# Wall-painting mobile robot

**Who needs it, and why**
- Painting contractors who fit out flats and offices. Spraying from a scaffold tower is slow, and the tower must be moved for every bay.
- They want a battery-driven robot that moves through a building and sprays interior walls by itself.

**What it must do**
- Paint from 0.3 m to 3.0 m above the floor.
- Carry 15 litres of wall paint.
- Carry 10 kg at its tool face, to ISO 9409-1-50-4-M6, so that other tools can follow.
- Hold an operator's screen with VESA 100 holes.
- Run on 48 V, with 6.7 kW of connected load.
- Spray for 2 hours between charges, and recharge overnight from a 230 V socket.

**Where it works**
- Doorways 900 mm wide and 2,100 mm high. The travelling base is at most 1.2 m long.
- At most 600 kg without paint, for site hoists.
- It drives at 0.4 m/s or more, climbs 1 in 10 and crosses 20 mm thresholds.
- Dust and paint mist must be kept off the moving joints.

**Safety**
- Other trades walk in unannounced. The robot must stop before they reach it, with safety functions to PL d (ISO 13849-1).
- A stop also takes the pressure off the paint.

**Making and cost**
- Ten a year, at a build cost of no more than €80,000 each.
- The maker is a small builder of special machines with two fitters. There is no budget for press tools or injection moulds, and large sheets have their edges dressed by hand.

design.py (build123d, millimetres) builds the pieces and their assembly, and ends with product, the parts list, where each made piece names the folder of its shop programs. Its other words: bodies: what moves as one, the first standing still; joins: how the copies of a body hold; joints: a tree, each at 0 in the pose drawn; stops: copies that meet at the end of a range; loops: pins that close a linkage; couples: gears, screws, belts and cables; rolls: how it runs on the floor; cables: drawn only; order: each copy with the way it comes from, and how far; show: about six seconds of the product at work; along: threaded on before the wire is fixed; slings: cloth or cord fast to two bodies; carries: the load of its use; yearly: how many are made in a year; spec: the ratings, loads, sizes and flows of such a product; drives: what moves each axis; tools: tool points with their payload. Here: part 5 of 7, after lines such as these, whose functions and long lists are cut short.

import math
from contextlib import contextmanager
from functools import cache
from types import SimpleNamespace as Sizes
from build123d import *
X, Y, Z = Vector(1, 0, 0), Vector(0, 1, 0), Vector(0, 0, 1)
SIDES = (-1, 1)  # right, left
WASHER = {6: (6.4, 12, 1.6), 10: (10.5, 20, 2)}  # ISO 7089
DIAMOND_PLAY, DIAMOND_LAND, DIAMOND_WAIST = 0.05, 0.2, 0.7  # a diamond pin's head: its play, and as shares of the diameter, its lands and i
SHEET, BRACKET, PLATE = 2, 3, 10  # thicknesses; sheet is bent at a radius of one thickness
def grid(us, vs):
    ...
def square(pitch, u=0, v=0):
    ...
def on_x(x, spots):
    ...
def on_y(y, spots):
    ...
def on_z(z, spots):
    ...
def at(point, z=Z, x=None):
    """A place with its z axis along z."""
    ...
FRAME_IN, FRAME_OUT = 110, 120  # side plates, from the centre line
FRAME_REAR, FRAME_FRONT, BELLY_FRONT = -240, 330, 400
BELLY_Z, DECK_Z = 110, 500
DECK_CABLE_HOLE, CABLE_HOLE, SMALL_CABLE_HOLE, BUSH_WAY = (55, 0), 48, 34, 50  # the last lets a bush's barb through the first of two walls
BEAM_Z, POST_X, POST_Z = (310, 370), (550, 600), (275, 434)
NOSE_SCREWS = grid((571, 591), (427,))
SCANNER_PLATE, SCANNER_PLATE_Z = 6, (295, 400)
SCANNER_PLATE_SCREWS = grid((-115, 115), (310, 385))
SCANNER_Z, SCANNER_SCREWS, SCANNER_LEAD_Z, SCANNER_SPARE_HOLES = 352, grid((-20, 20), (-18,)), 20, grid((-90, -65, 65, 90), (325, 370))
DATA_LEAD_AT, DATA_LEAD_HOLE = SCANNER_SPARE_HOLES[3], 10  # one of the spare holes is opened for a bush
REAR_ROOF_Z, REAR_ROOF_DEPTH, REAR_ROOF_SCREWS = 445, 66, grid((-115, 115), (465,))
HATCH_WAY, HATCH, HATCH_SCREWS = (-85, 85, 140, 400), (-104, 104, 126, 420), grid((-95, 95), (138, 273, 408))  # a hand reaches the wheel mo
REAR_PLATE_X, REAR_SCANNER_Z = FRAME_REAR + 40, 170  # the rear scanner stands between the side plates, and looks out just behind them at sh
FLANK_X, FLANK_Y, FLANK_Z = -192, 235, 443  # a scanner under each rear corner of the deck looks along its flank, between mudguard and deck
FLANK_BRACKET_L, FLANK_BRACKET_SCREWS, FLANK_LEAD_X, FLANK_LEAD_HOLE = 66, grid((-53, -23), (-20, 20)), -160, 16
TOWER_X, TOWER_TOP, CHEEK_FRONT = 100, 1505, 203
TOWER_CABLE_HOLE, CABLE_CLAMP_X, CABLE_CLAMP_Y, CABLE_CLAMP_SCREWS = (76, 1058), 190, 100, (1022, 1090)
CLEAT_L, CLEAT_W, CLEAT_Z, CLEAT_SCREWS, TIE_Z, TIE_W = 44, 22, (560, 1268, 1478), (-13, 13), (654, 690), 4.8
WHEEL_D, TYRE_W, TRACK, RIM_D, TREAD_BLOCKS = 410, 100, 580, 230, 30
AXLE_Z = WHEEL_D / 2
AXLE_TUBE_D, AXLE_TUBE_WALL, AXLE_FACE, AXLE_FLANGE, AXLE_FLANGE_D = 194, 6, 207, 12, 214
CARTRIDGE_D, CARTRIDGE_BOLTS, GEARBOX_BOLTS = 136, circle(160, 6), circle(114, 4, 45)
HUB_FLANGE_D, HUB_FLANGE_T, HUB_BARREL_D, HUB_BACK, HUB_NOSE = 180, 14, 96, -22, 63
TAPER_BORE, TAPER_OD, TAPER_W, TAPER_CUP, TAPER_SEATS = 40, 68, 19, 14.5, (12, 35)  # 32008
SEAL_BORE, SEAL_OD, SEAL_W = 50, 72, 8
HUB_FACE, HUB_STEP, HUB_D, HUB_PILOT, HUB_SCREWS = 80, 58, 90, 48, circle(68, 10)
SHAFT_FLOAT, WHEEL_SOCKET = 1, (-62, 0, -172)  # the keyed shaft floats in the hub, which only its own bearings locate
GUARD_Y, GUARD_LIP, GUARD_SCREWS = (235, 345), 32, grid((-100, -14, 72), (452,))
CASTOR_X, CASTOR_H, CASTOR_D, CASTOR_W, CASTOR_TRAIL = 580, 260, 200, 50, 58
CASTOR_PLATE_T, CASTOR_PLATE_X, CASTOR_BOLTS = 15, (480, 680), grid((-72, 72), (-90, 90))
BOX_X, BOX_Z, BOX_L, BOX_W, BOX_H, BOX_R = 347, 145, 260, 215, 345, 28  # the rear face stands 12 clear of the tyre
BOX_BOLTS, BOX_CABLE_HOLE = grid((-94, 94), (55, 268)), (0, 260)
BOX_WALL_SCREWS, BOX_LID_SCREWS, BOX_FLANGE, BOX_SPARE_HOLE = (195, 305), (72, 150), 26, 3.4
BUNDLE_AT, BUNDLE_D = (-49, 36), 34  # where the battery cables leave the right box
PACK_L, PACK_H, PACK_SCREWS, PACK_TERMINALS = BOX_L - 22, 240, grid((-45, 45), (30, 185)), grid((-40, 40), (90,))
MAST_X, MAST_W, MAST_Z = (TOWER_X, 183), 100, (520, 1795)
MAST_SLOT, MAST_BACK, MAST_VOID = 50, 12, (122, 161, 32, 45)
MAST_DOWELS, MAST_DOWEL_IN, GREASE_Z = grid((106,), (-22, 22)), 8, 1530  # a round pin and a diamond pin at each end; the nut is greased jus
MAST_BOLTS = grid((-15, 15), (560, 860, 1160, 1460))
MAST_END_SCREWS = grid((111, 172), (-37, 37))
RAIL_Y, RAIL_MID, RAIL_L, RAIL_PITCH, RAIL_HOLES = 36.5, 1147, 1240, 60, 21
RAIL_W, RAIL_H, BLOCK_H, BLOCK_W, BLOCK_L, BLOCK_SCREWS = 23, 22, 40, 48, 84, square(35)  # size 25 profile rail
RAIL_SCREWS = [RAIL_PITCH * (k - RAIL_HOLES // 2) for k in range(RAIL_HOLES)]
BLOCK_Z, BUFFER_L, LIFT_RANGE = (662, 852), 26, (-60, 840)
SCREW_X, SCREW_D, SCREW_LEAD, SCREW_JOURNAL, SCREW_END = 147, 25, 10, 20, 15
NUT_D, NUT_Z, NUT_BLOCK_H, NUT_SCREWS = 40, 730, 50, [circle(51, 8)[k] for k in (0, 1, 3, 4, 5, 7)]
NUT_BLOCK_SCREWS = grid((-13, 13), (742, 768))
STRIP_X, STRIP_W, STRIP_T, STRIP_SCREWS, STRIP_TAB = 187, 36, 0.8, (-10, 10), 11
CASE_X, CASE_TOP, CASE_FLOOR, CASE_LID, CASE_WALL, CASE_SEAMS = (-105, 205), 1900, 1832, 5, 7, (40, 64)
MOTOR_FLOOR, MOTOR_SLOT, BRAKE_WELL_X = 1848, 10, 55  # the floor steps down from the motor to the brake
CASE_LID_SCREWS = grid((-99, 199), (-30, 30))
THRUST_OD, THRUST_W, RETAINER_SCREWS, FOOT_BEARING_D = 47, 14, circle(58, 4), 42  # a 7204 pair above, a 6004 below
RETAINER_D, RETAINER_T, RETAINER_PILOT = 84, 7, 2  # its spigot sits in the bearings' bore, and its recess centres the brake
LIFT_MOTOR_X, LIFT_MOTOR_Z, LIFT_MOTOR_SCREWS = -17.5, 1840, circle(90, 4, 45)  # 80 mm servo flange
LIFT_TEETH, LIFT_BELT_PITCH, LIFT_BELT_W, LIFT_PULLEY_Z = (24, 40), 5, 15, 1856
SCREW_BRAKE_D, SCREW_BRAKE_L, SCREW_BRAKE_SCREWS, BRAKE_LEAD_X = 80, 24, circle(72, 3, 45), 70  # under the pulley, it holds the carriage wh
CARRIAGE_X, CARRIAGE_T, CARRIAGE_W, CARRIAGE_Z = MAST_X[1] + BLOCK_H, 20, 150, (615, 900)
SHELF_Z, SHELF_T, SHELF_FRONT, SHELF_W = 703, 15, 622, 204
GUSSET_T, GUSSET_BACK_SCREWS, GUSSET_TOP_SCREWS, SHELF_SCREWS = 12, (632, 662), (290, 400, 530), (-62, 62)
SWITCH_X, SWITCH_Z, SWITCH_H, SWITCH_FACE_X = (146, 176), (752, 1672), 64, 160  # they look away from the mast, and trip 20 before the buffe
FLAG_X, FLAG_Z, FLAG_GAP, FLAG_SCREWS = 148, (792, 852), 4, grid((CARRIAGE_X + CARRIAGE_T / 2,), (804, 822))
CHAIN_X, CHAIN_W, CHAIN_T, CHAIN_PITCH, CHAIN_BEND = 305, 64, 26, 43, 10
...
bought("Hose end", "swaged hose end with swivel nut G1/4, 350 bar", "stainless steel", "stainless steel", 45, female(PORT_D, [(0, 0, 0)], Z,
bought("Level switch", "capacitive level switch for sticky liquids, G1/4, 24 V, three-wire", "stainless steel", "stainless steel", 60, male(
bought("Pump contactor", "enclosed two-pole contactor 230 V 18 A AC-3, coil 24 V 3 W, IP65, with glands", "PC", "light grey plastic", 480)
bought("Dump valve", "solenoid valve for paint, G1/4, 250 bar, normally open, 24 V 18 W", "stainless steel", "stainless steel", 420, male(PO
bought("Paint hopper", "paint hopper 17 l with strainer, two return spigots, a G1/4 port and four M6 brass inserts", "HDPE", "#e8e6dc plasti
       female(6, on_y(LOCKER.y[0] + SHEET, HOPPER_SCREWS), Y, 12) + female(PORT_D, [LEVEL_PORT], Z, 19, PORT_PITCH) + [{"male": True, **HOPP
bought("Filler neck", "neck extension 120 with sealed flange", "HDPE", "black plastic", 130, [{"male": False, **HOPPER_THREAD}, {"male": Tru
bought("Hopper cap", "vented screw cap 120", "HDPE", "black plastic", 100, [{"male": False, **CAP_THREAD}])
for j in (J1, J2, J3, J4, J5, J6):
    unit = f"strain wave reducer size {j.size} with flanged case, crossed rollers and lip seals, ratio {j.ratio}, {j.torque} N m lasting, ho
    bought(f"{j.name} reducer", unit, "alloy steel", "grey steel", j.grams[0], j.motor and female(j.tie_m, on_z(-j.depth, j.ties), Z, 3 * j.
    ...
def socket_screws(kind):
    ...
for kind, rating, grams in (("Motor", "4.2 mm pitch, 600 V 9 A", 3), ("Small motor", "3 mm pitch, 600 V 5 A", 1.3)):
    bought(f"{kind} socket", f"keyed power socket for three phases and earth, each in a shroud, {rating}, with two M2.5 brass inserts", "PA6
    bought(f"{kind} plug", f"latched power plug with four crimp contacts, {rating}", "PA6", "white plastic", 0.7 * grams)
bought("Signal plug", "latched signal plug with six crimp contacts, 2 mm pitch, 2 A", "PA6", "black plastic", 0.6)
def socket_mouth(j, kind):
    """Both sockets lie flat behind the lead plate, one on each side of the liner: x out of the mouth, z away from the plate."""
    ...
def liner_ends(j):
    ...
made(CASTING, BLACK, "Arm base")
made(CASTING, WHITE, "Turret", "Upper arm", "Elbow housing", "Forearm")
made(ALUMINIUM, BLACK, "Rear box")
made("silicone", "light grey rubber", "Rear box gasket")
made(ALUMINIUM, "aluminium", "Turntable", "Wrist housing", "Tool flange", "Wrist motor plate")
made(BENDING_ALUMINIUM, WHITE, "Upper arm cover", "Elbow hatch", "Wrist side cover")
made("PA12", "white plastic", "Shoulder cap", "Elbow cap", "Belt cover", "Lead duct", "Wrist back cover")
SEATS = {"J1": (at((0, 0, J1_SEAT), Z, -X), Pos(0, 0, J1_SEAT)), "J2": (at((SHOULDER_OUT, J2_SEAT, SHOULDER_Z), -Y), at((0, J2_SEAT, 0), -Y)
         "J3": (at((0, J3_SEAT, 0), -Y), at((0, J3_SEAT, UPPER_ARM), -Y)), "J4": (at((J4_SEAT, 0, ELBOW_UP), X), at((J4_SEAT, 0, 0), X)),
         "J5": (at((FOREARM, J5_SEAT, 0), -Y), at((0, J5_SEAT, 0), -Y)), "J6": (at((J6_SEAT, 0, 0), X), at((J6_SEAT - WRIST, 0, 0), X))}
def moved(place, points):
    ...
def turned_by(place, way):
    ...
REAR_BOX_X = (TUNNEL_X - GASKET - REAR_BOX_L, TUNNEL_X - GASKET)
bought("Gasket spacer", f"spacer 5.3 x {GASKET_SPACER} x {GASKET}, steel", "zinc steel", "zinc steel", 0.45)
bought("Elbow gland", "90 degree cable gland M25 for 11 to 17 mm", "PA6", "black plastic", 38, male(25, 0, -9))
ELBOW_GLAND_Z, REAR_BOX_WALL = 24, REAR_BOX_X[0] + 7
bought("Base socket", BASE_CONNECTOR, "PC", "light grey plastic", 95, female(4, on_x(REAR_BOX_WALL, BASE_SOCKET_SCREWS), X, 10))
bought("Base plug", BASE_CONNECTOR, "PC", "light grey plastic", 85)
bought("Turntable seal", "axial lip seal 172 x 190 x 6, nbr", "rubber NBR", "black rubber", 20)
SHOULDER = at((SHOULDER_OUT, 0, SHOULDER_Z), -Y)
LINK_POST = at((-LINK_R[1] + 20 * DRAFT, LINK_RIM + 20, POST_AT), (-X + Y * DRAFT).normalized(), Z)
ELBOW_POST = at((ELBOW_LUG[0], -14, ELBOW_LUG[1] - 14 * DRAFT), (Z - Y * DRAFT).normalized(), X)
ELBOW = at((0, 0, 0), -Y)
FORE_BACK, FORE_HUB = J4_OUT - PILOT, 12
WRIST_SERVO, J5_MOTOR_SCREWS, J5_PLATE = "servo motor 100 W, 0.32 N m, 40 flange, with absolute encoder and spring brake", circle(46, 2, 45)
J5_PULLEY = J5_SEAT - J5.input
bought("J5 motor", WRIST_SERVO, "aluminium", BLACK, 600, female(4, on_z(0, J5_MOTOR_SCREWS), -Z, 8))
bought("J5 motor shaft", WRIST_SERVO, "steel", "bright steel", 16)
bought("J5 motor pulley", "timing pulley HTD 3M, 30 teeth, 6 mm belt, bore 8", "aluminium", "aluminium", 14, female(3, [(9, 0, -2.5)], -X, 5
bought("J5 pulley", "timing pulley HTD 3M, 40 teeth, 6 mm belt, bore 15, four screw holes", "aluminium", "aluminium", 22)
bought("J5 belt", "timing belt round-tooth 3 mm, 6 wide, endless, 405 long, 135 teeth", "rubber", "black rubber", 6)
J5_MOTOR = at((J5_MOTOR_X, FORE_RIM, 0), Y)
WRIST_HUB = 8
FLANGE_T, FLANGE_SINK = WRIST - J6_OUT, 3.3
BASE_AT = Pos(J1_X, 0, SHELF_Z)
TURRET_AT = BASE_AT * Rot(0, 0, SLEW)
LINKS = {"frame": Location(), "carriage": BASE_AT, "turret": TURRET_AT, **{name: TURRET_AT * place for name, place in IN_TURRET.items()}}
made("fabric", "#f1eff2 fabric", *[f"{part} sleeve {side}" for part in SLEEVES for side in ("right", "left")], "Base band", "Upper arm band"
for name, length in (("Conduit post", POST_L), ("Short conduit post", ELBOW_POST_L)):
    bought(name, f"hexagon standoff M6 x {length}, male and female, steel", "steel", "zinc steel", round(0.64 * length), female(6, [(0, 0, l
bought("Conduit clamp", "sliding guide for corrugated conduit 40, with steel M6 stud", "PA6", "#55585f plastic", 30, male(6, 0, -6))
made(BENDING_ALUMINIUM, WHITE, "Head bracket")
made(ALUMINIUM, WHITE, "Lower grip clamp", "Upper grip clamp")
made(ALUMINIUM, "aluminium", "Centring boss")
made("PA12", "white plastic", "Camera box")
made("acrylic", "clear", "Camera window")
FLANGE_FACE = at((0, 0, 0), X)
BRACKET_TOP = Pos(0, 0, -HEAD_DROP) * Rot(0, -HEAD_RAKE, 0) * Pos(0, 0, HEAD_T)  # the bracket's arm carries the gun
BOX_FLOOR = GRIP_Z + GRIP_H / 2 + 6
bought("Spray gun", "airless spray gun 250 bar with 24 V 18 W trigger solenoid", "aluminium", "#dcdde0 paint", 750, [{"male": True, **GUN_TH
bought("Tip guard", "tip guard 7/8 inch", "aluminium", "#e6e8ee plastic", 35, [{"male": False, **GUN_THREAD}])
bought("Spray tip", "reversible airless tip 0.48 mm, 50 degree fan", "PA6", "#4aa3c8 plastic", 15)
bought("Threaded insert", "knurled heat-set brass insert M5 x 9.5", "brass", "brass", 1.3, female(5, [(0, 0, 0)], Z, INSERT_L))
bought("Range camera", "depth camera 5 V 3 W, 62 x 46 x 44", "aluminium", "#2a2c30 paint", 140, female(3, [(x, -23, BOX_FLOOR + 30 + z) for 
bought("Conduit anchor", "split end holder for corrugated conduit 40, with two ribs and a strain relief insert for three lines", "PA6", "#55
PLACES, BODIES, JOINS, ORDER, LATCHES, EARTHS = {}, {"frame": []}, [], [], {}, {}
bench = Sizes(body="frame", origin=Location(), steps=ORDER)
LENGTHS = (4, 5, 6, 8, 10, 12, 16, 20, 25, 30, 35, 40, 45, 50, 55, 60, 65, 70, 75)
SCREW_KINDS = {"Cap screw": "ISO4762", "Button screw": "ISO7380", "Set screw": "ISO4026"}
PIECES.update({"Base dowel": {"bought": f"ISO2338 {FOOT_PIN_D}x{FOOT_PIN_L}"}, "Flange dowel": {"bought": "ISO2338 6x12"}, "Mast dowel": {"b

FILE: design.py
for name, d, length, grams in (("Base diamond pin", FOOT_PIN_D, FOOT_PIN_L, 8), ("Mast diamond pin", 5, 16, 2), ("Joint dowel", DOWEL_D, DOWEL_L, 0.35)):
    bought(name, f"diamond locating pin {d} x {length}, hardened, shank m6, head {d - DIAMOND_PLAY} over its two lands", "tool steel", "ground steel", grams)


def numbers(vector):
    return [round(v, 5) + 0 for v in Vector(vector)]


@contextmanager
def working(**changes):
    """Go on with another body, origin or list of steps for a while."""
    before = vars(bench).copy()
    vars(bench).update(changes)
    yield
    vars(bench).update(before)


def in_link(link):
    return working(body=link, origin=LINKS[link])


def copy(name, place=Location(), body=None):
    PLACES.setdefault(name, []).append(bench.origin * place)
    label = f"{name}-{len(PLACES[name])}"
    BODIES.setdefault(body or bench.body, []).append(label)
    return label


def step(labels, way, travel):
    """way: where they come from, or how a limp piece is laid in."""
    how = {"in_place": way} if isinstance(way, str) else {"from": numbers(turned_by(bench.origin, way)), "travel": travel}
    bench.steps.append({"put": labels, **(how if bench.steps else {})})


def put(name, place=Location(), way=Z, travel=100, body=None, **joins):
    """One copy in a step of its own; weld=, glue=, press= and so on name what it is joined to."""
    label = copy(name, place, body)
    step([label], way, travel)
    JOINS.extend([label, other, kind] for kind, others in joins.items() for other in ([others] if isinstance(others, str) else others))
    return label


def put_unit(names, place=Location(), way=Z, travel=100, bodies=None):
    labels = [copy(name, place, body) for name, body in zip(names, bodies or [None] * len(names))]
    step(labels, way, travel)
    return labels


@contextmanager
def group(name, way=Z, travel=100):
    """What is built aside, and then comes in as one."""
    with working(steps=[]):
        yield
        steps = bench.steps
    bench.steps.append({"group": name, "steps": steps})
    step(["@" + name], way, travel)


def comes_round(*asides):
    """What was put last can't come straight in: it first makes these moves, backward."""
    last = bench.steps[-1]
    last["path"] = [numbers(Vector(last.pop("from")) * last.pop("travel")), *[numbers(turned_by(bench.origin, aside)) for aside in asides]]


def screws(m, points, way, grip, depth, kind="Cap screw", body=None, travel=0, aside=None):
    """The longest stock screws that pass grip and go no more than depth beyond it, heads on points, driven along way."""
    length = max(n for n in LENGTHS if n <= grip + depth)
    name = f"{kind} M{m}x{length}"
    PIECES[name] = {"bought": f"{SCREW_KINDS[kind]} M{m}x{length}"}
    step([copy(name, at(p, -way), body) for p in points], -way, travel or length + 5)
    if aside:
        comes_round(aside)


def buttons(m, points, way, grip, depth):
    screws(m, points, way, grip, depth, "Button screw")


def hardware(kind, standard, m, points, out, travel=20):
    """Nuts or washers that lie on points and look along out."""
    name = f"{kind} M{m}"
    PIECES[name] = {"bought": f"{standard} M{m}"}
    labels = [copy(name, at(p, out)) for p in points]
    step(labels, out, travel)
    return labels


def lock_nuts(m, points, out):
    hardware("Lock nut", "ISO10511", m, points, out)


def washers(m, points, out):
    """Lays the washers, and gives the points on top of them."""
    hardware("Washer", "ISO7089", m, points, out)
    return [Vector(p) + out * WASHER[m][2] for p in points]


def clinch(m, points, out, sheet):
    JOINS.extend([nut, sheet, "press"] for nut in hardware("Clinch nut", "CLINCH", m, points, out, 5))


def bolts(points, grip, aside=None):
    screws(10, points, -Z, grip, 17, aside=aside)
    lock_nuts(10, washers(10, [Vector(p) - Z * grip for p in points], -Z), -Z)


def panel_mount(name, m, points, out, wall):
    """Glands or switches through a wall, with their nuts behind it."""
    step([copy(name, at(p, out)) for p in points], out, 45)
    step([copy(f"Thin nut M{m}", at(Vector(p) - out * wall, -out)) for p in points], -out, 40 if m == CONTROL_D else 12)


def bush(hole, grip, point, way, wall):
    """A bush whose barb snaps in behind wall."""
    name = f"Cable bush {hole}x{grip}"
    bought(name, f"snap-in cable bush for a {hole} mm hole in a {grip} mm wall", "PA6", "black plastic", round(hole * (grip + 6) / 140, 1))
    put(name, at(point, way), way, grip + 8, snap=wall)


def earth(name, place, sheet=None):
    """A ring terminal under a lock nut, on a stud that is welded on before the coat; its wire leaves along the place's x."""
    with working(origin=bench.origin * place):
        if sheet:
            put("Earth stud", travel=15, weld=sheet)
        rise = 1 if sheet else 0
        put("Earth terminal", Pos(0, 0, rise), travel=15)
        lock_nuts(6, [(0, 0, rise + 1)], Z)
        EARTHS[name] = [(bench.body, p) for p in moved(bench.origin, [(14, 0, rise + 2.8), (34, 0, rise + 5)])]


def axle(side):
    return at((0, side * AXLE_FACE, AXLE_Z), Y * side)


def hand(side):
    return "left" if side > 0 else "right"

def weld_frame():
    belly = put("Belly plate", Pos(0, 0, BELLY_Z))
    levels = {-1: -FRAME_OUT, 1: FRAME_IN}
    sides = [put("Frame side", Pos(0, levels[side]), Y * side, weld=belly) for side in SIDES]
    rear = put("Rear plate", Pos(REAR_PLATE_X, 0), -X, weld=sides + [belly])
    front = put("Front plate", Pos(FRAME_FRONT - PLATE, 0), Z, 400, weld=sides + [belly])
    doublers = [put("Nose doubler", Pos(0, levels[side] - side * PLATE), -Y * side, 50, weld=plate) for side, plate in zip(SIDES, sides)]
    put("Castor plate", Pos(CASTOR_X, 0, CASTOR_H), -Z, weld=sides + doublers)
    deck = put("Deck", Pos(0, 0, DECK_Z), weld=sides + [rear, front])
    back = put("Tower back", Pos(TOWER_X, 0), weld=deck)
    for side, plate in zip(SIDES, sides):
        pipe = put("Axle tube", axle(side), Y * side, weld=plate)
        put("Axle flange", axle(side), Y * side, weld=pipe)
        put("Tower cheek", Pos(0, levels[side]), Y * side, weld=[deck, back])
    earth("frame", at((TOWER_X - PLATE, -60, 1150), -X, -Z), back)


def fit_chassis():
    bush(CABLE_HOLE, PLATE, (*DECK_CABLE_HOLE, DECK_Z), Z, "Deck-1")
    bush(CABLE_HOLE, PLATE, (TOWER_X - PLATE, *TOWER_CABLE_HOLE), -X, "Tower back-1")
    put("Cable clamp", way=-Y, travel=30)
    buttons(5, [Vector(p) + Y * PLATE for p in CABLE_CLAMP_SPOTS], -Y, PLATE, 11)
    put("Rear roof", Pos(FRAME_REAR, 0), -X)
    buttons(5, on_x(FRAME_REAR - SHEET, REAR_ROOF_SCREWS), X, SHEET, PLATE)
    with working(origin=Pos(CASTOR_X, 0, CASTOR_H)):
        wheel = at(CASTOR_AXLE, Y)
        step([copy("Castor top"), copy("Castor fork", body="castor fork"), copy("Castor wheel", wheel, "castor wheel"), copy("Castor tread", wheel, "castor wheel")], X, 300)
        bolts(on_z(CASTOR_PLATE_T, CASTOR_BOLTS), CASTOR_PLATE_T + 8)
    with working(origin=Pos(POST_X[1], 0)):
        with group("scanner", X):
            bush(DATA_LEAD_HOLE, SCANNER_PLATE, (0, *DATA_LEAD_AT), -X, put("Scanner plate"))
            put_unit(["Scanner", "Scanner window"], Pos(SCANNER_PLATE, 0, SCANNER_Z), X)
            screws(4, on_x(0, scanner_spots()), X, SCANNER_PLATE, 9)
        screws(5, on_x(SCANNER_PLATE, SCANNER_PLATE_SCREWS), -X, SCANNER_PLATE, 11)
    with working(origin=Pos(REAR_PLATE_X, 0)):
        with group("rear scanner", -X):
            put("Rear hatch")
            put_unit(["Scanner", "Scanner window"], Pos(-BRACKET, 0, REAR_SCANNER_Z) * Rot(0, 0, 180), -X)
            screws(4, on_x(0, scanner_spots(REAR_SCANNER_Z)), -X, BRACKET, 9)
        buttons(5, on_x(-BRACKET, HATCH_SCREWS), X, BRACKET, PLATE)
    for k, side in enumerate(SIDES, 1):
        bush(FLANK_LEAD_HOLE, PLATE, (FLANK_LEAD_X, side * FRAME_OUT, FLANK_Z + SCANNER_LEAD_Z), Y * side, f"Frame side-{k}")
        with working(origin=Pos(FLANK_X, side * FLANK_Y, FLANK_Z) * Rot(0, 0, 90 * side)), group(f"{hand(side)} scanner", X, 200):
            put("Flank bracket")
            put_unit(["Scanner", "Scanner window"], way=X)
            screws(4, on_x(-BRACKET, SCANNER_SCREWS), X, BRACKET, 9)
        buttons(5, on_z(DECK_Z - PLATE - BRACKET, flank_screws(side)), Z, BRACKET, PLATE)
    step([copy("Corner cleat", Pos(TOWER_X, side * FRAME_IN, z) * Rot(90 - 90 * side, 0, 0)) for side in SIDES for z in CLEAT_Z], X, 300)
    buttons(5, on_x(TOWER_X + BRACKET, cleat_screws()), -X, BRACKET, PLATE)
    put("Nose cover")
    for side in SIDES:
        buttons(4, on_y(side * (FRAME_OUT + SHEET), NOSE_SCREWS), -Y * side, SHEET, 8)


def box_place(side):
    return Pos(BOX_X, side * FRAME_OUT, BOX_Z) * Rot(0, 0, 90 - 90 * side)


def fit_box_panel(name, side, place, way, spots):
    with group(f"{hand(side)} {name.lower()}", way), working(origin=bench.origin * place):
        sheet = put(name)
        for end in SIDES:
            clinch(4, on_x(end * (BOX_INSIDE - BRACKET), spots), -X * end, sheet)
        if name == "Right box lid":
            panel_mount("Gland M50", 50, [(-BUNDLE_AT[0], BUNDLE_AT[1], BOX_H)], Z, BRACKET)


def fit_battery(side):
    """A pack is changed through the outer wall."""
    wall_screws = grid((BOX_SCREW_IN,), BOX_WALL_SCREWS)
    with working(origin=box_place(side)):
        fit_box_panel("Box inner wall", side, Location(), Y, wall_screws)
        screws(8, on_y(BRACKET, BOX_BOLTS), -Y, BRACKET, 13)
        bush(CABLE_HOLE, PLATE + BRACKET, on_y(BRACKET, [BOX_CABLE_HOLE])[0], Y, f"Frame side-{SIDES.index(side) + 1}")
        with group(f"{hand(side)} battery", Y, 250):
            put("Box band")
            put("Battery", travel=350)
            screws(6, on_z(0, PACK_SCREWS), Z, SHEET, 11)
        fit_box_panel("Box outer wall", side, Pos(0, BOX_W) * Rot(0, 0, 180), Y, wall_screws)
        fit_box_panel(f"{hand(side).title()} box lid", side, Location(), Z, grid(BOX_LID_SCREWS, (BOX_H - BOX_SCREW_IN,)))
        for end in SIDES:
            buttons(4, on_x(end * BOX_L / 2, box_screws()), -X * end, SHEET, 6)


def fit_wheel(side):
    wheel = f"{hand(side)} wheel"
    inboard, outboard = at((0, 0, TAPER_SEATS[0]), -Z), Pos(0, 0, TAPER_SEATS[1])
    with working(origin=axle(side)):
        with group(f"{wheel} drive", Z, 250):
            housing = put("Hub housing")
            put("Taper bearing cup", inboard, -Z, press=housing)
            put("Taper bearing cup", outboard, press=housing)
            cones = [put("Taper bearing cone", outboard, body=wheel)]
            put("Hub seal", Pos(0, 0, HUB_NOSE - SEAL_W), press=housing)
            hub = put("Wheel hub", body=wheel, press=cones)
            put("Taper bearing cone", inboard, -Z, body=wheel, press=hub)
            put("Hub nut", at((0, 0, TAPER_SEATS[0] - TAPER_W), -Z), -Z, body=wheel)
            put_unit(["Wheel motor", "Wheel motor shaft"], way=-Z, bodies=["frame", wheel])
            screws(8, on_z(HUB_FLANGE_T, GEARBOX_BOLTS), -Z, HUB_FLANGE_T - HUB_BACK, 17)
            put("Shaft washer", body=wheel)
            screws(8, [(0, 0, HUB_STEP + SHAFT_FLOAT + 3)], -Z, 3, 18, body=wheel)
        screws(8, on_z(HUB_FLANGE_T, CARTRIDGE_BOLTS), -Z, HUB_FLANGE_T, AXLE_FLANGE)
        put_unit(["Rim", "Tyre"], Pos(0, 0, TRACK / 2 - AXLE_FACE), travel=150, bodies=[wheel] * 2)
        screws(6, on_z(HUB_FACE + 4, HUB_SCREWS), -Z, 4, 13, body=wheel)
    put(f"{hand(side).title()} mudguard", way=Y * side, travel=250)
    screws(6, on_y(side * (FRAME_OUT + BRACKET), GUARD_SCREWS), -Y * side, BRACKET, PLATE)


def rail_place(side, z):
    return at((MAST_X[1], side * RAIL_Y, z), X, Z)


def fit_lift():
    spindle, nut, motor = Pos(SCREW_X, 0) * Rot(0, 0, 180), Pos(SCREW_X, 0, NUT_Z), Pos(LIFT_MOTOR_X, 0)
    rail_screws = [RAIL_MID + z for z in RAIL_SCREWS]
    with group("lift", X, 300):
        mast = put("Mast")
        for z, way in zip(MAST_Z, (-Z, Z)):
            for name, spot in zip(("Mast dowel", "Mast diamond pin"), MAST_DOWELS):
                put(name, at(Vector(*spot, z) - way * MAST_DOWEL_IN, way, Y), way, 20, press=mast)
        buttons(6, [(SCREW_X, MAST_W / 2, GREASE_Z)], -Y, 0, 8)
        for side in SIDES:
            put("Rail", rail_place(side, RAIL_MID), X)
            screws(6, on_x(MAST_X[1] + RAIL_H - 9, grid((side * RAIL_Y,), rail_screws[1:-1])), -X, RAIL_H - 9, 14)
        with group("spindle", Z, 1450):
            screw = copy("Ball screw", spindle, "ball screw")
            step([screw, copy("Ball nut", nut, "carriage")], Z, 0)
            put("Nut block", nut, Z, 1200, "carriage")
            screws(6, moved(nut, on_z(-12, NUT_SCREWS)), Z, 12, 15, body="carriage")
            foot = put_unit(["Foot bearing inner", "Foot bearing outer"], Pos(SCREW_X, 0, SCREW_FOOT - 12), -Z, 30, ["ball screw", "frame"])
            JOINS.append([foot[0], screw, "press"])
        for side in SIDES:
            put("Rail block", rail_place(side, BLOCK_Z[1]), Z, 1000, "carriage")
            put("Rail block", rail_place(side, BLOCK_Z[0]), -Z, 200, "carriage")
            step([copy("Rail buffer", rail_place(side, z)) for z in rail_screws[::RAIL_HOLES - 1]], X, 30)
            screws(6, on_x(MAST_X[1] + RAIL_H + 7, grid((side * RAIL_Y,), rail_screws[::RAIL_HOLES - 1])), -X, RAIL_H + 7, 14)
        put("Mast foot", way=-Z)
        screws(6, on_z(DECK_Z + 7, MAST_END_SCREWS), Z, MAST_Z[0] - DECK_Z - 7, 15)
        put("Cover strip", travel=1300)
        put("Belt case")
        screws(6, on_z(CASE_FLOOR - 7, MAST_END_SCREWS), -Z, CASE_FLOOR - 7 - MAST_Z[1], 16)
        buttons(4, on_x(STRIP_X + STRIP_T, grid(STRIP_SCREWS, (DECK_Z + 10,))), -X, STRIP_T, 8)
        buttons(4, on_z(MAST_Z[1] - STRIP_T, grid((STRIP_X + STRIP_TAB,), STRIP_SCREWS)), Z, STRIP_T, 8)
        put_unit(["Thrust bearing inner", "Thrust bearing outer"], Pos(SCREW_X, 0, SCREW_TOP), bodies=["ball screw", "frame"])
        put("Screw nut", Pos(SCREW_X, 0, THRUST_TOP), body="ball screw")
        put("Bearing retainer", Pos(SCREW_X, 0, CASE_FLOOR))
        screws(4, on_z(CASE_FLOOR + 2.5, about((SCREW_X, 0), RETAINER_SCREWS)), -Z, 2.5, 9)
        brake_top = Pos(0, 0, BRAKE_SEAT + SCREW_BRAKE_L)
        step([copy("Screw brake", Pos(SCREW_X, 0) * brake_top), copy("Screw brake disc", spindle * brake_top, "ball screw")], Z, 70)
        screws(4, moved(brake_top, on_z(-BRAKE_SINK, about((SCREW_X, 0), SCREW_BRAKE_SCREWS))), -Z, SCREW_BRAKE_L - BRAKE_SINK, RETAINER_T - 0.5)
        put("Top bar plate", way=-X)
        screws(8, on_x(BAR.x[1], BAR_MAST_SCREWS), X, MAST_X[0] - BAR.x[1], MAST_BACK - 1)
        put("Lift screw pulley", spindle * at((0, 0, SCREW_PULLEY_TOP), -Z), body="ball screw")
        screws(4, moved(spindle, [(SCREW_END / 2 + 8, 0, SCREW_PULLEY_TOP - 4)]), X, 0, 8, "Set screw", "ball screw", 45)
        put_unit(["Lift motor", "Lift motor shaft"], motor * Pos(0, 0, LIFT_MOTOR_Z), -Z, bodies=["frame", "lift motor"])
        step([copy("Large washer", Pos(p)) for p in moved(motor, on_z(MOTOR_FLOOR, LIFT_MOTOR_SCREWS))], Z, 70)
        screws(6, moved(motor, on_z(MOTOR_FLOOR + WASHER[6][2], LIFT_MOTOR_SCREWS)), -Z, MOTOR_FLOOR + WASHER[6][2] - LIFT_MOTOR_Z, 11)
        put("Lift motor pulley", motor * Pos(0, 0, LIFT_PULLEY_Z), body="lift motor")
        screws(4, moved(motor, [(9.5 + 6, 0, LIFT_PULLEY_Z + 4)]), -X, 0, 6, "Set screw", "lift motor", 45)
        put("Lift belt", motor * Pos(0, 0, LIFT_PULLEY_Z + 10), "wound")  # an endless belt, slipped on with the motor slid in, then drawn tight
        put("Belt case lid", Pos(0, 0, CASE_TOP))
        buttons(4, on_z(CASE_TOP, CASE_LID_SCREWS), -Z, CASE_LID, 9)
        for z in SWITCH_Z:
            put("Limit switch", Pos(0, MAST_W / 2, z), Y)
            screws(3, on_y(MAST_W / 2 + 10, switch_screws(z)), -Y, 10, 7, travel=35)
    screws(8, on_x(TOWER_X - PLATE, MAST_BOLTS), X, PLATE, MAST_BACK - 1)
    with working(body="carriage"):
        with group("carriage", X):
            put("Carriage plate", Pos(CARRIAGE_X, 0))
            put("Limit flag", Pos(0, CARRIAGE_W / 2), Y)
            buttons(5, on_y(CARRIAGE_W / 2 + BRACKET, FLAG_SCREWS), -Y, BRACKET, 9)
            shelf = put("Shelf", Pos(0, 0, SHELF_Z), X)
            screws(8, on_x(CARRIAGE_X + 9, grid(SHELF_SCREWS, (SHELF_Z - SHELF_T / 2,))), X, CARRIAGE_T - 9, 21)
            step([copy("Shelf gusset", Pos(0, side * RAIL_Y)) for side in SIDES], -Z, 100)
            screws(6, on_x(CARRIAGE_X + 7, grid((-RAIL_Y, RAIL_Y), GUSSET_BACK_SCREWS)), X, CARRIAGE_T - 7, 18)
            screws(6, on_z(SHELF_Z - 7, grid(GUSSET_TOP_SCREWS, (-RAIL_Y, RAIL_Y))), -Z, SHELF_T - 7, 13)
            for name, (x, y) in zip(("Base dowel", "Base diamond pin"), FOOT_DOWELS):
                put(name, at((J1_X + x, y, SHELF_Z - FOOT_PIN_IN), Z, Y), press=shelf)
        screws(6, on_x(SHELF_BACK - 7, carriage_block_screws()), -X, CARRIAGE_T - 7, 8)
        screws(6, on_x(SHELF_BACK - 7, NUT_BLOCK_SCREWS), -X, CARRIAGE_T - 7, 13)


def weld_case(name, case):
    body = put(f"{name} wrap")
    return body, put(f"{name} floor", Pos(0, 0, case.z[0]), -Z, weld=body), put(f"{name} roof", Pos(0, 0, case.z[1] - SHEET), weld=body)


def fit_latch(name, wall, out, face, z):
    place = at((wall, face, z), out, Y * math.copysign(1, face))
    LATCHES[name] = place * at(LATCH_PIVOT, -Y), put_unit(["Latch base", "Latch lever"], place, out, 30, ["frame", name])
    buttons(3, moved(place, on_z(1.5, grid(LATCH_SCREWS, (0,)))), -out, 1.5, 5)


def fit_hinge(name, place, out, bodies):
    step([copy(f"{name} leaf", place, bodies[0]), copy(f"{name} flap", place * Rot(0, 0, 180), bodies[1])], out, 30)


def fit_fan(label, fan, wall, out, spot, way):
    put_unit([f"{label} fan frame", f"{label} fan rotor"], at((wall - out.X * SHEET, *spot), out), way, 300)
    put(f"{label} grille", at((wall, *spot), out), out, 30)
    buttons(4, on_x(wall + out.X * 4, square(fan.pitch, *spot)), -out, 4 + SHEET, 10)


def fit_junction_box():
    back, _, face = JBOX.x
    put("Junction box", way=X)
    screws(4, on_x(back + 4, JBOX_FEET), -X, 4, 4)
    bush(CABLE_HOLE, 4 + SHEET, (back + 4, *JBOX_HOLE), X, "Cabinet wrap-1")
    for m, y in JBOX_GLANDS:
        panel_mount(f"Gland M{m}", m, [(GLAND_X, y, JBOX.z[0])], -Z, 5)
    panel_mount("Gland M20", 20, on_y(JBOX.y[0], [JBOX_SIDE_GLAND]), -Y, 5)
    put("Isolator", Pos(*ISOLATOR_AT, JBOX.z[1]), travel=30)
    screws(3, on_z(JBOX.z[1] + 8, about(ISOLATOR_AT, grid((0,), ISOLATOR_SCREWS))), -Z, 8, 12)
    lock_nuts(3, on_z(JBOX.z[1] - 5, about(ISOLATOR_AT, grid((0,), ISOLATOR_SCREWS))), -Z)
    put("Charging plug", Pos(0, JBOX.y[0]), -Y)
    screws(3, on_y(JBOX.y[0] - 16, PLUG_SCREWS), Y, 16, 9)
    lock_nuts(3, on_y(JBOX.y[0] + 5, PLUG_SCREWS), Y)
    put("Contactor", Pos(back + 4, *CONTACTOR_AT), X)
    put("Main fuse", Pos(back + 4, *FUSE_AT), X)
    screws(4, on_x(back + 8, jbox_part_screws()), -X, 8, 4)
    put("Junction box lid", way=X)
    screws(4, on_x(face - 5, JBOX_LID_SCREWS), -X, 10, 13)


CAB_WALL, PANEL_BACK = CAB.y[1] - SHEET, CAB.y[0] + SHEET


def fit_cabinet():
    rear, front = CAB.x
    with group("cabinet", -Y, 300):
        body, _, roof = weld_case("Cabinet", CAB)
        for x, inward, stop in ((rear + SHEET, X, rear + SHEET), (front - SHEET, -X, front - SHEET - PANEL_STOP_T)):
            put("Panel stop", Pos(stop, CAB.y[0] + PANEL_LIP, CAB_SPLIT), -Y, weld=body)
            clinch(3, on_x(x, latch_screws(CAB.y[0], CAB_LATCHES)), inward, body)
        clinch(4, on_x(front - SHEET, JBOX_FEET + jbox_part_screws()), -X, body)
        clinch(4, on_y(CAB.y[1], servo_drive_screws() + grid(DIN_SCREWS, (DIN_Z,))), Y, body)
        clinch(6, on_y(CAB.y[1], CONTROLLER_SCREWS), Y, body)
        clinch(4, on_z(CAB.z[1] - SHEET, PC_FEET), -Z, roof)
        earth("cabinet", at((100, CAB_WALL, 1150), -Y, -Z), body)
    screws(6, on_z(DECK_Z + SHEET, CAB_FEET), -Z, SHEET, PLATE)
    screws(6, on_y(CAB_WALL, CAB_BACK_SCREWS), Y, SHEET, PLATE)
    for hole, point in zip([CABLE_HOLE] * len(CAB_CABLE_HOLES) + [SMALL_CABLE_HOLE], on_y(CAB_WALL, [*CAB_CABLE_HOLES, CAB_SMALL_HOLE])):
        bush(hole, SHEET, point, -Y, body)
    put("Arm controller", Pos(0, CAB_WALL), -Y, 300)
    screws(6, on_y(CAB_WALL - 6, CONTROLLER_SCREWS), Y, 6, 6)
    with group("switchgear", -Y, 300):
        put("Mounting rail", Pos(0, CAB_WALL, DIN_Z))
        for name, (_, x, _, _) in DIN_UNITS.items():
            put(name, Pos(x, CAB_WALL, DIN_Z), X, 400)
    step([copy("Rail end stop", Pos(x, CAB_WALL, DIN_Z)) for x in DIN_SCREWS], -Y, 120)
    screws(4, on_y(CAB_WALL - 16, grid(DIN_SCREWS, (DIN_Z,))), Y, 16, 4)
    step([copy("Servo drive", Pos(x, CAB_WALL, SERVO_DRIVE_Z)) for x in SERVO_DRIVES], -Y, 300)
    screws(4, on_y(CAB_WALL - 6, servo_drive_screws()), Y, 6, 4)
    for name, spot in (("Key switch", KEY_AT), ("Reset button", RESET_AT)):
        panel_mount(name, CONTROL_D, on_x(rear, [spot]), -X, SHEET)
    for label, fan in (("Small", SMALL_FAN), ("Big", BIG_FAN)):  # the big ones blow in, the small ones out
        for spot in fan.spots:
            fit_fan(label, fan, front, X, spot, -Y)
    fit_junction_box()
    for z in TIE_Z:
        put("Cable tie", Pos(0, 0, z), "tied", tie="Tower cheek-1")


PANELS = {-1: "lower panel", 1: "upper panel"}


def fit_panels():
    with group("panels", -Y):
        for way, body in PANELS.items():
            with working(body=body), group(body, -Y):
                sheet = put(body.capitalize())
                clinch(4, on_y(PANEL_BACK, hinge_screws(way)), Y, sheet)
                earth(body, at((120, PANEL_BACK, CAB_SPLIT + 32 * way), Y, -X), sheet)
        for x in CAB_HINGES:
            fit_hinge("Panel hinge", at((x, CAB.y[0], CAB_SPLIT), -Y, -X), -Y, list(PANELS.values()))
        for way, body in PANELS.items():
            with working(body=body):
                buttons(4, on_y(CAB.y[0] - PANEL_HINGE.t, hinge_screws(way)), Y, PANEL_HINGE.t, 5)
    for level, z in zip(("bottom", "middle", "top"), CAB_LATCHES):
        for end, wall, out in zip(("rear", "front"), CAB.x, (-X, X)):
            fit_latch(f"{end} {level} latch", wall, out, CAB.y[0], z)


def fit_housing():
    floor, (rear, front) = PC.z[0] + SHEET, PC.x
    with group("housing", -Y, 300):
        body, bottom, _ = weld_case("Housing", PC)
        clinch(3, on_x(rear + SHEET, latch_screws(PC_FACE, (PC_LATCH,))), X, body)
        clinch(4, on_x(front - SHEET, door_hinge_screws(1)), -X, body)
        clinch(4, on_y(PC.y[1], about(COMPUTER_AT, COMPUTER_SCREWS)), Y, body)
        for spot in about(BOARD_AT, BOARD_HOLES):
            put("Board standoff", Pos(*spot, PC.z[0]), -Z, 20, press=bottom)
        put("Router", Pos(*ROUTER_AT, PC.z[1]))
        screws(4, on_z(PC.z[1] - SHEET, about(ROUTER_AT, grid(ROUTER_SCREWS, (0,)))), Z, SHEET, 9)
    screws(4, on_z(floor, PC_FEET), -Z, SHEET, 4)
    bush(CABLE_HOLE, 2 * SHEET, (*CAB_ROOF_HOLE, floor), Z, "Cabinet roof-1")
    panel_mount("Gland M20", 20, on_z(PC.z[1], PC_ROOF_GLANDS), Z, SHEET)
    put("Computer", Pos(COMPUTER_AT[0], CAB_WALL, COMPUTER_AT[1]), -Y, 250)
    screws(4, on_y(CAB_WALL - 6, about(COMPUTER_AT, COMPUTER_SCREWS)), Y, 6, 4)
    put("Interface board", Pos(*BOARD_AT, floor + BOARD_LIFT), Z, 10)
    comes_round(-Y * 150)
    screws(3, on_z(floor + BOARD_LIFT + BOARD_T, about(BOARD_AT, BOARD_HOLES)), -Z, BOARD_T, 7, travel=30, aside=-Y * 150)
    for wall, out, spots in ((front, X, PC_GLANDS), (rear, -X, [PC_REAR_GLAND])):
        panel_mount("Gland M20", 20, on_x(wall, spots), out, SHEET)
    with working(body="door"), group("door", -Y):
        clinch(4, on_x(front - SHEET, door_hinge_screws(-1)), -X, put("Housing door"))
        put_unit(["Monitor", "Screen seal", "Screen"], Pos(SCREEN_AT[0], PC_FACE, SCREEN_AT[1]), -Y)
        screws(4, on_y(PC_FACE + SHEET, square(VESA, *SCREEN_AT)), -Y, SHEET, 9)
    for z in PC_HINGES:
        fit_hinge("Door hinge", at((front, PC_HINGE_Y, z), X, -Z), X, ["frame", "door"])
    for way, moves_with in ((1, "frame"), (-1, "door")):
        with working(body=moves_with):
            buttons(4, on_x(front + DOOR_HINGE.t, door_hinge_screws(way)), -X, DOOR_HINGE.t, 4)
    fit_latch("door latch", rear, -X, PC_FACE, PC_LATCH)
    with group("top bar", -X, 300):
        bar = put("Top bar")
        clinch(5, on_x(BAR.x[1] - BRACKET, BAR_PLATE_SCREWS), -X, bar)
        clinch(5, on_y(BAR.y[0] + BRACKET, TRAY_SCREWS), Y, bar)
        put_unit(["Lamp base", "Green lamp", "Red lamp", "Lamp cap"], Pos(*LAMP_AT, BAR.z[1]))
        screws(4, on_z(BAR.z[1] - BRACKET, about(LAMP_AT, grid(LAMP_SCREWS, (0,)))), Z, BRACKET, 9)
        put_unit(["Stop housing", "Stop button"], at((BAR.x[0], *STOP_AT), -X), -X)
        screws(4, on_x(BAR.x[0] + BRACKET, about(STOP_AT, grid(STOP_SCREWS, (0,)))), -X, BRACKET, 9)
        put("Tray", way=-Y)
        buttons(5, on_y(BAR.y[0] - TRAY_T, TRAY_SCREWS), Y, TRAY_T, 6)
    screws(5, on_x(MAST_X[0], BAR_PLATE_SCREWS), -X, MAST_X[0] - BAR.x[1], 6)


def fit_supplies():
    rear, front = LOCKER.x
    with working(origin=Pos(*PUMP_SWITCH_AT)):
        put("Pump contactor", way=-X)
        screws(4, on_x(-4, PUMP_SWITCH_SCREWS), X, 4, PLATE - 1)
    put("Inverter", Pos(0, 0, DECK_Z), -X, 300)
    screws(6, on_z(DECK_Z + 6, INVERTER_FEET), -Z, 6, PLATE)
    put("Charger", Pos(0, 0, DECK_Z), -X)
    screws(6, on_z(DECK_Z + 6, CHARGER_FEET), -Z, 6, PLATE)
    with group("locker", Y, 250):
        body, _, _ = weld_case("Locker", LOCKER)
        clinch(3, on_x(rear + SHEET, latch_screws(LOCKER_FACE, (LOCKER_LATCH,))), X, body)
        clinch(4, on_x(front - SHEET, locker_hinge_screws(1)), -X, body)
        earth("locker", at((-70, LOCKER.y[0] + SHEET, 760), Y, X), body)
    bush(CABLE_HOLE, SHEET, on_y(LOCKER.y[0] + SHEET, LOCKER_HOLES)[0], Y, body)
    bush(SMALL_CABLE_HOLE, SHEET, on_y(LOCKER.y[0] + SHEET, [PUMP_OUTLET[::2]])[0], Y, body)
    put("Paint pump", Pos(0, 0, DECK_Z + SHEET), Y, 250)
    screws(8, on_z(DECK_Z + SHEET + 6, PUMP_FEET), -Z, 6 + SHEET, PLATE, travel=310)
    put("Dump valve", at(DUMP_PORT, Y, Z), Y, 30)
    put("Hose end", at(Vector(PUMP_OUTLET) - Y * 2, -Y), -Y, 100)
    fit_fan("Big", BIG_FAN, rear, -X, LOCKER_FAN, Y)  # it blows out
    with group("hopper", Y, 250):
        put("Paint hopper")
        put("Level switch", at(LEVEL_PORT, -Z), -Z, 50)
    screws(6, on_y(LOCKER.y[0], HOPPER_SCREWS), Y, SHEET, 11)
    put("Filler neck", travel=40)
    put("Hopper cap", travel=40)
    with working(body="locker door"), group("locker door", Y):
        door = put("Locker door")
        clinch(4, on_x(front - SHEET, locker_hinge_screws(-1)), -X, door)
        earth("locker door", at((110, LOCKER_FACE - SHEET, 790), -Y, -Z), door)
    for z in LOCKER_HINGES:
        fit_hinge("Door hinge", at((front, LOCKER_HINGE_Y, z), X, Z), X, ["frame", "locker door"])
    for way, moves_with in ((1, "frame"), (-1, "locker door")):
        with working(body=moves_with):
            buttons(4, on_x(front + DOOR_HINGE.t, locker_hinge_screws(way)), -X, DOOR_HINGE.t, 4)
    fit_latch("locker latch", rear, -X, LOCKER_FACE, LOCKER_LATCH)


# Each arm joint: the link that carries its drive, and the link that it turns
ARM = {"J1": ("carriage", "turret"), "J2": ("turret", "upper arm"), "J3": ("elbow", "upper arm"), "J4": ("elbow", "forearm"), "J5": ("forearm", "wrist"), "J6": ("wrist", "flange")}
CARRIERS = {"J1": "Arm base-1", "J2": "Turret-1", "J3": "Elbow housing-1", "J4": "Elbow housing-1", "J5": "Forearm-1", "J6": "Wrist housing-1"}
# The hand's way to a drive's sockets: through the base's open foot, under the two caps, through the elbow's hatch, and under the wrist's back cover
PLUG_WAYS = {"J1": [-Z * 80], "J2": [-Z * 40], "J3": [-Z * 40], "J4": [X * 70], "J6": [-Z * 14, -X * 100]}


def drive_place(j):
    return LINKS[ARM[j.name][0]] * SEATS[j.name][0]


def output_place(j):
    return LINKS[ARM[j.name][1]] * SEATS[j.name][1]

def fit_drive(j):
    """A joint's drive is built on the bench, and goes into its seat motor first."""
    n, (carrier, driven), rotor_body = j.name, ARM[j.name], f"{j.name} input"
    with working(body=carrier, origin=drive_place(j)):
        put("Joint dowel", Pos(j.pcd / 2, 0, -DOWEL_IN), travel=15, press=CARRIERS[n])
        with group(f"{n} drive", Z, 150):
            with working(origin=output_place(j)):
                output = copy(f"{n} reducer output", body=driven)
            step([copy(f"{n} reducer"), output, copy(f"{n} wave generator", body=rotor_body)], Z, 0)
            with working(origin=output_place(j)):
                put("Joint dowel", Pos(j.out_pcd / 2, 0, j.out_z - DOWEL_IN), travel=15, body=driven, press=output)
            if j.motor:
                with group(f"{n} rotor", -Z, 30):
                    shaft = put(f"{n} rotor shaft", body=rotor_body)
                    put(f"{n} rotor", way=-Z, body=rotor_body, glue=shaft)
                screws(j.in_m, on_z(j.hub_end, j.in_screws), Z, j.input - j.hub_end, 6.3, body=rotor_body)
                with group(f"{n} stator", -Z):
                    can = put(f"{n} motor can")
                    JOINS.append([put_unit([f"{n} stator", f"{n} windings"], way=-Z)[0], can, "glue"])
                with group(f"{n} end shield", -Z):
                    shield = put(f"{n} end shield")
                    rings = put_unit([f"{n} bearing inner", f"{n} bearing outer"], Pos(0, 0, j.can_end - j.bearing_w), Z, 20, [rotor_body, carrier])
                JOINS.extend([[rings[0], shaft, "press"], [rings[1], shield, "glue"]])
                screws(j.tie_m, on_z(j.shield_end, j.ties), Z, -j.depth - j.shield_end, 3 * j.tie_m - 0.5)
                put_unit([f"{n} brake", f"{n} brake disc"], way=-Z, travel=40, bodies=[carrier, rotor_body])
                JOINS.append([put_unit([f"{n} encoder", f"{n} encoder ring"], way=-Z, travel=20, bodies=[carrier, rotor_body])[1], shaft, "glue"])
                with group(f"{n} lead plate", -Z, 30):
                    put(f"{n} lead plate")
                    put(f"{j.power} socket", socket_mouth(j, j.power), -Z, 20)
                    screws(2.5, [p + Z * BRACKET for p in moved(socket_mouth(j, j.power), socket_screws(j.power))], -Z, BRACKET, 3.5)
                screws(j.brake_m, on_z(j.plate_end, j.brake_screws), Z, j.shield_end - j.plate_end, 10)
        screws(j.m, on_z(j.flange_t, j.flange_screws), -Z, j.flange_t, SEAT_THREAD[n] - 0.5)
        if j.motor:
            for kind, socket in ((j.power, f"{j.power} socket"), ("Signal", f"{n} encoder")):
                put(f"{kind} plug", socket_mouth(j, kind), X, PLUG_IN + 3, snap=f"{socket}-{len(PLACES[socket])}")
                comes_round(*PLUG_WAYS[n])


def fix_output(j, grip, link=None, aside=None):
    """The screws that hold a link on a reducer's output, and the liner that keeps the cables off the fast shaft."""
    with working(body=ARM[j.name][1], origin=output_place(j)):
        screws(j.out_m, on_z(j.out_z + grip, j.out_screws), -Z, grip, 2 * j.out_m + 0.5, aside=aside)
        if j.liner:
            put(f"{j.name} liner", way=Z, travel=liner_ends(j)[1] - liner_ends(j)[0] + 10, glue=link)


def fit_cap(name, place, face, spots):
    put(name, place * at((0, 0, -face), -Z), Y)
    buttons(3, moved(place, on_z(-face - 3, spots)), -Y, 3, 7)


def build_arm():
    """On a stand that leaves the foot open. Each lead is threaded as its link goes on, and is plugged before the cover over it."""
    with in_link("carriage"):
        with group("arm base"):
            put("Arm base")
            put("Rear box gasket", way=-X)
            step([copy("Gasket spacer", at(p, -X)) for p in on_x(TUNNEL_X, REAR_BOX_SCREWS)], -X, 20)
            with group("rear box", -X):
                put("Rear box")
                put("Elbow gland", Pos(REAR_BOX_GLAND, 0, TUNNEL_H))
                buttons(6, [(REAR_BOX_X[0], 0, REAR_BOX_EARTH)], X, 7, 9)
                earth("arm", at((REAR_BOX_WALL, 0, REAR_BOX_EARTH), X, Y))
                put_unit(["Base socket", "Base plug"], way=X)
                buttons(4, on_x(REAR_BOX_X[0], BASE_SOCKET_SCREWS), X, 7, 9)
            screws(5, on_x(REAR_BOX_X[0] + 12, REAR_BOX_SCREWS), X, REAR_BOX_L - 12 + GASKET, 11)
    fit_drive(J1)
    with in_link("turret"):
        with group("turntable"):
            table = put("Turntable")
            put("Turntable seal", way=-Z, travel=20, press=table)
            put("Joint dowel", Pos(*TURRET_DOWEL, TABLE_TOP - DOWEL_IN), travel=15, press=table)
        fix_output(J1, TABLE_TOP - 6 - J1_OUT, table)
        put("Turret")
        screws(8, on_z(TURRET_FOOT, TURRET_SCREWS), -Z, TURRET_FOOT - TABLE_TOP, 15)
        fit_drive(J2)
    with in_link("upper arm"):
        link = put("Upper arm", way=-Y)
        fix_output(J2, LINK_HUB, link)
        with group("elbow", Y), in_link("elbow"):
            put("Elbow housing")
            fit_drive(J3)
            fit_drive(J4)
        fix_output(J3, LINK_HUB, link)
        put("Upper arm cover", way=-Y)
        buttons(4, on_y(LINK_RIM - SHEET, LINK_SCREWS), Y, SHEET, 9)
    with in_link("forearm"):
        fix_output(J4, FORE_HUB, put("Forearm", way=X), X * 150)
        fit_drive(J5)
        with group("wrist motor", Y, 120):
            put("Wrist motor plate")
            put_unit(["J5 motor", "J5 motor shaft"], J5_MOTOR, -Y, bodies=["forearm", "J5 motor"])
            screws(4, moved(J5_MOTOR, on_z(J5_PLATE, J5_MOTOR_SCREWS)), -Y, J5_PLATE, 7)
            put("J5 motor pulley", at((J5_MOTOR_X, J5_PULLEY, 0), Y), Y, body="J5 motor")
            screws(3, [(J5_MOTOR_X + 8.5, J5_PULLEY - 2.5, 0)], -X, 0, 5, "Set screw", "J5 motor")
        screws(4, on_y(FORE_RIM + J5_PLATE, J5_PLATE_SCREWS), -Y, J5_PLATE, 9)
        put("J5 pulley", at((FOREARM, J5_PULLEY, 0), Y), Y, body="J5 input")
        screws(3, on_y(J5_PULLEY + 5.5, about((FOREARM, 0), J5.in_screws)), -Y, 5.5, 6, body="J5 input")
        put("J5 belt", at((J5_MOTOR_X, J5_PULLEY + 1.4, 0), Y), "wound")  # slipped on likewise
        put("Lead duct", way=Y, travel=40)
        screws(3, on_y(FORE_RIM + J5_PLATE + 3, DUCT_SCREWS), -Y, 3, J5_PLATE + 1, travel=40)
    with in_link("wrist"):
        fix_output(J5, WRIST_HUB, put("Wrist housing", way=-Y))
        fit_drive(J6)
        put("Wrist back cover", way=-X, travel=WRIST_DOME + 1)
        comes_round(-Y * 100)
        put("Wrist side cover", way=-Y)
        buttons(3, on_y(-WRIST_HALF - SHEET, WRIST_SIDE_SCREWS), Y, SHEET, 5)
        screws(3, on_x(WRIST_BACK - SHEET, WRIST_BACK_SCREWS), X, SHEET, 4, "Button screw", travel=WRIST_DOME + 8, aside=-Y * 150)
    with in_link("forearm"):
        put("Belt cover", way=Y)
        buttons(3, on_y(FORE_RIM + 3, FORE_SCREWS), -Y, 3, 9)
    with in_link("flange"):
        disc = put("Tool flange", FLANGE_FACE, X)
        fix_output(J6, FLANGE_T - FLANGE_RECESS_DEPTH - FLANGE_SINK)
        put("Flange dowel", FLANGE_FACE * Pos(*FLANGE_DOWEL, -8), X, press=disc)


def close_arm():
    with in_link("turret"):
        fit_cap("Shoulder cap", SHOULDER, TURRET_BACK, TURRET_CAP_SCREWS)
    with in_link("elbow"):
        fit_cap("Elbow cap", ELBOW, -J3_SEAT, ELBOW_CAP_SCREWS)
        put("Elbow hatch", way=Y)
        buttons(3, on_y(ELBOW_HATCH_Y + SHEET, ELBOW_HATCH_SCREWS), -Y, SHEET, 7)


def fit_arm():
    with group("arm"):
        build_arm()
        close_arm()
    with in_link("carriage"):
        for side in SIDES:
            bolts(on_z(FOOT_T, [p for p in FOOT_BOLTS if p[1] * side > 0]), FOOT_T + SHELF_T, aside=Y * side * 200)


def fit_sleeve():
    with working(origin=TURRET_AT):
        bands = [put(name, way="tied", body=body, tie=on) for name, body, on in (("Base band", "turret", "Turntable-1"), ("Upper arm band", "upper arm", "Upper arm-1"), ("Elbow band", "elbow", "Elbow housing-1"),
                                                                                 ("Forearm band", "forearm", "Forearm-1"), ("Wrist band", "wrist", "J6 reducer-1"))]
        for part, body, seams in (("Shoulder", "turret", bands[:2]), ("Elbow", "elbow", bands[1:3]), ("Cuff", "forearm", bands[3:4]), ("Forearm", "forearm", bands[3:4]), ("Wrist", "wrist", bands[4:])):
            for side in SIDES:
                more = [f"{part} sleeve right-1"] * (side > 0) + [f"Forearm sleeve {hand(side)}-1"] * (part == "Wrist")
                put(f"{part} sleeve {hand(side)}", way="opened", body=body, sew=seams + more)
    for link, post, name, length in (("upper arm", LINK_POST, "Conduit post", POST_L), ("elbow", ELBOW_POST, "Short conduit post", ELBOW_POST_L)):
        with working(body=link, origin=LINKS[link] * post):
            put(name)
            put("Conduit clamp", Pos(0, 0, length), travel=20)


def fit_head():
    with in_link("flange"):
        put("Centring boss", FLANGE_FACE, X, 20)
        put("Head bracket", way=X)
        screws(6, washers(6, moved(FLANGE_FACE, on_z(HEAD_T, FLANGE_SCREWS)), X), -X, HEAD_T + WASHER[6][2], 9)
    with working(body="flange", origin=LINKS["flange"] * BRACKET_TOP):
        with group("gun", X, 200):
            put("Lower grip clamp")
            put("Spray gun")
            put("Spray tip", way=X, travel=60, press=put("Tip guard"))  # the guard's nut clamps it through a saddle seal, and it turns round to be cleared
            put("Upper grip clamp")
            with group("camera"):
                case = put("Camera box")
                for spot in SADDLE_SCREWS:
                    put("Threaded insert", Pos(*spot, BOX_FLOOR), -Z, 15, press=case)
                put("Range camera")
                put("Camera window")
                buttons(3, [(x, -30 - WINDOW_T, BOX_FLOOR + 30 + z) for x, z in CAMERA_SCREWS], Y, 7 + WINDOW_T, 7)
        screws(5, on_z(-HEAD_T, SADDLE_SCREWS), Z, HEAD_T + BOX_FLOOR, 13)
        put("Conduit anchor", way=-Z, travel=20)
        buttons(5, on_z(-HEAD_T - ANCHOR_FOOT, ANCHOR_SCREWS), Z, ANCHOR_FOOT, HEAD_T - 0.5)


def chain_heading(k):
    return 90 + 180 * min(max((k - CHAIN_UP + 0.5) / CHAIN_BEND, 0), 1)


CHAIN_LINKS = CHAIN_UP + CHAIN_BEND + CHAIN_DOWN
CHAIN_BODIES = ["frame" if k in (0, CHAIN_FIXED - 1) else "carriage" if k == CHAIN_LINKS - 1 else f"chain link {k + 1}" for k in range(CHAIN_LINKS)]
CHAIN_PLACES, pin = [], Vector(CHAIN_X, CHAIN_FAR, CHAIN_FOOT)
for k in range(CHAIN_LINKS):
    heading = Y.rotate(Axis.X, chain_heading(k))
    CHAIN_PLACES.append(at(pin, X, heading))
    pin += heading * CHAIN_PITCH


def fit_chain():
    for z in chain_bar_levels():
        put("Chain bar", Pos(0, FRAME_OUT, z), Y)
        screws(6, on_y(FRAME_OUT + CHAIN_BAR_T, grid(CHAIN_BAR_SCREWS, (z,))), -Y, CHAIN_BAR_T, 9)
    with working(body="carriage"):
        put("Chain bracket")
        screws(5, on_z(SHELF_Z + TUNNEL_H + CHAIN_BRACKET_T, about((J1_X, 0), CHAIN_BRACKET_SCREWS)), -Z, CHAIN_BRACKET_T, 8)
        put("Conduit fitting", at((CHAIN_BRACKET_X, *CONDUIT_START), X), X, 30)
        screws(4, on_x(CHAIN_BRACKET_X + 5, about(CONDUIT_START, CONDUIT_FITTING_SCREWS)), -X, 5, CHAIN_BRACKET_T)
    for k, (place, body) in enumerate(zip(CHAIN_PLACES, CHAIN_BODIES)):  # it comes snapped together, and is bent into place
        put("Chain end link" if k in (0, CHAIN_FIXED - 1, CHAIN_LINKS - 1) else "Chain link", place, "threaded", body=body)
    screws(4, on_y(FRAME_OUT + CHAIN_BAR_T, grid([CHAIN_X + x for x in CHAIN_SCREWS], chain_bar_levels())), -Y, CHAIN_BAR_T, 4)
    screws(4, on_y(CHAIN_NEAR - CHAIN_T / 2 - CHAIN_BRACKET_T, grid([CHAIN_X + x for x in CHAIN_SCREWS], (CHAIN_END_Z,))), Y, CHAIN_BRACKET_T, 5, body="carriage")


weld_frame()
fit_chassis()
for side in SIDES:
    fit_battery(side)
    fit_wheel(side)
fit_lift()
fit_supplies()
fit_cabinet()
fit_housing()
fit_panels()
fit_arm()
fit_sleeve()
fit_head()
fit_chain()

# ================================================================ Motion
def hinge(name, on, moves, place, span=None, **more):
    return {"name": name, "type": "hinge", "on": on, "moves": moves, "at": numbers(place.position), "axis": numbers(turned_by(place, Z)), **({"range": list(span)} if span else {}), **more}


def about_pose(low, high, pose):
    return low - pose, high - pose


def kink(k):
    """How far the chain is bent at its k-th pin; a link goes from straight to a full step of the bend."""
    return chain_heading(k) - chain_heading(k - 1)


def opened(*words):
    return {name: LATCH_SWING for name in LATCHES if any(word in name for word in words)}


PITCH_AXIS = at((0, 0, 0), Y)
# The ranges are the axes' own; zones in the controller, which aren't listed, keep the arm off cabinet, mast and chain
# joint, from link, to link, place, range about the pose as drawn, rated and peak N m, degrees a second
AXES = [(J1, "carriage", "turret", BASE_AT, about_pose(-170, 170, SLEW), 137, 333, 120),
        (J2, "turret", "upper arm", LINKS["upper arm"] * PITCH_AXIS, about_pose(-100, 135, LEAN), 294, 617, 120),
        (J3, "upper arm", "elbow", LINKS["elbow"] * PITCH_AXIS, about_pose(-120, 156, 90 - LEAN - RISE), 120, 217, 150),  # 1.25 N m x 120 x 0.8; the high-torque build of its reducer
        (J4, "elbow", "forearm", drive_place(J4), (-185, 185), 26, 74, 180),
        (J5, "forearm", "wrist", LINKS["wrist"] * PITCH_AXIS, about_pose(-120, 120, RISE), 31, 70, 180),  # 0.32 N m x 4 / 3 x 100 x 0.75; J5 and J6 have the high-torque build too
        (J6, "wrist", "flange", drive_place(J6), (-180, 180), 10, 36, 180)]  # 10 kg at 100 off its axis; it turns as far as the hose lets it
CASTOR_AT = Pos(CASTOR_X, 0, CASTOR_H)
DOOR_HINGES = {name: [f"Door hinge leaf-{k}", f"Door hinge flap-{k}"] for name, k in (("locker door", 1), ("door", len(LOCKER_HINGES) + 1))}
PANEL_SWING = round(180 + 2 * math.degrees(math.atan(PANEL_HINGE.rise / (CAB.z[1] - CAB_SPLIT))), 1)  # until it hangs against the lower one
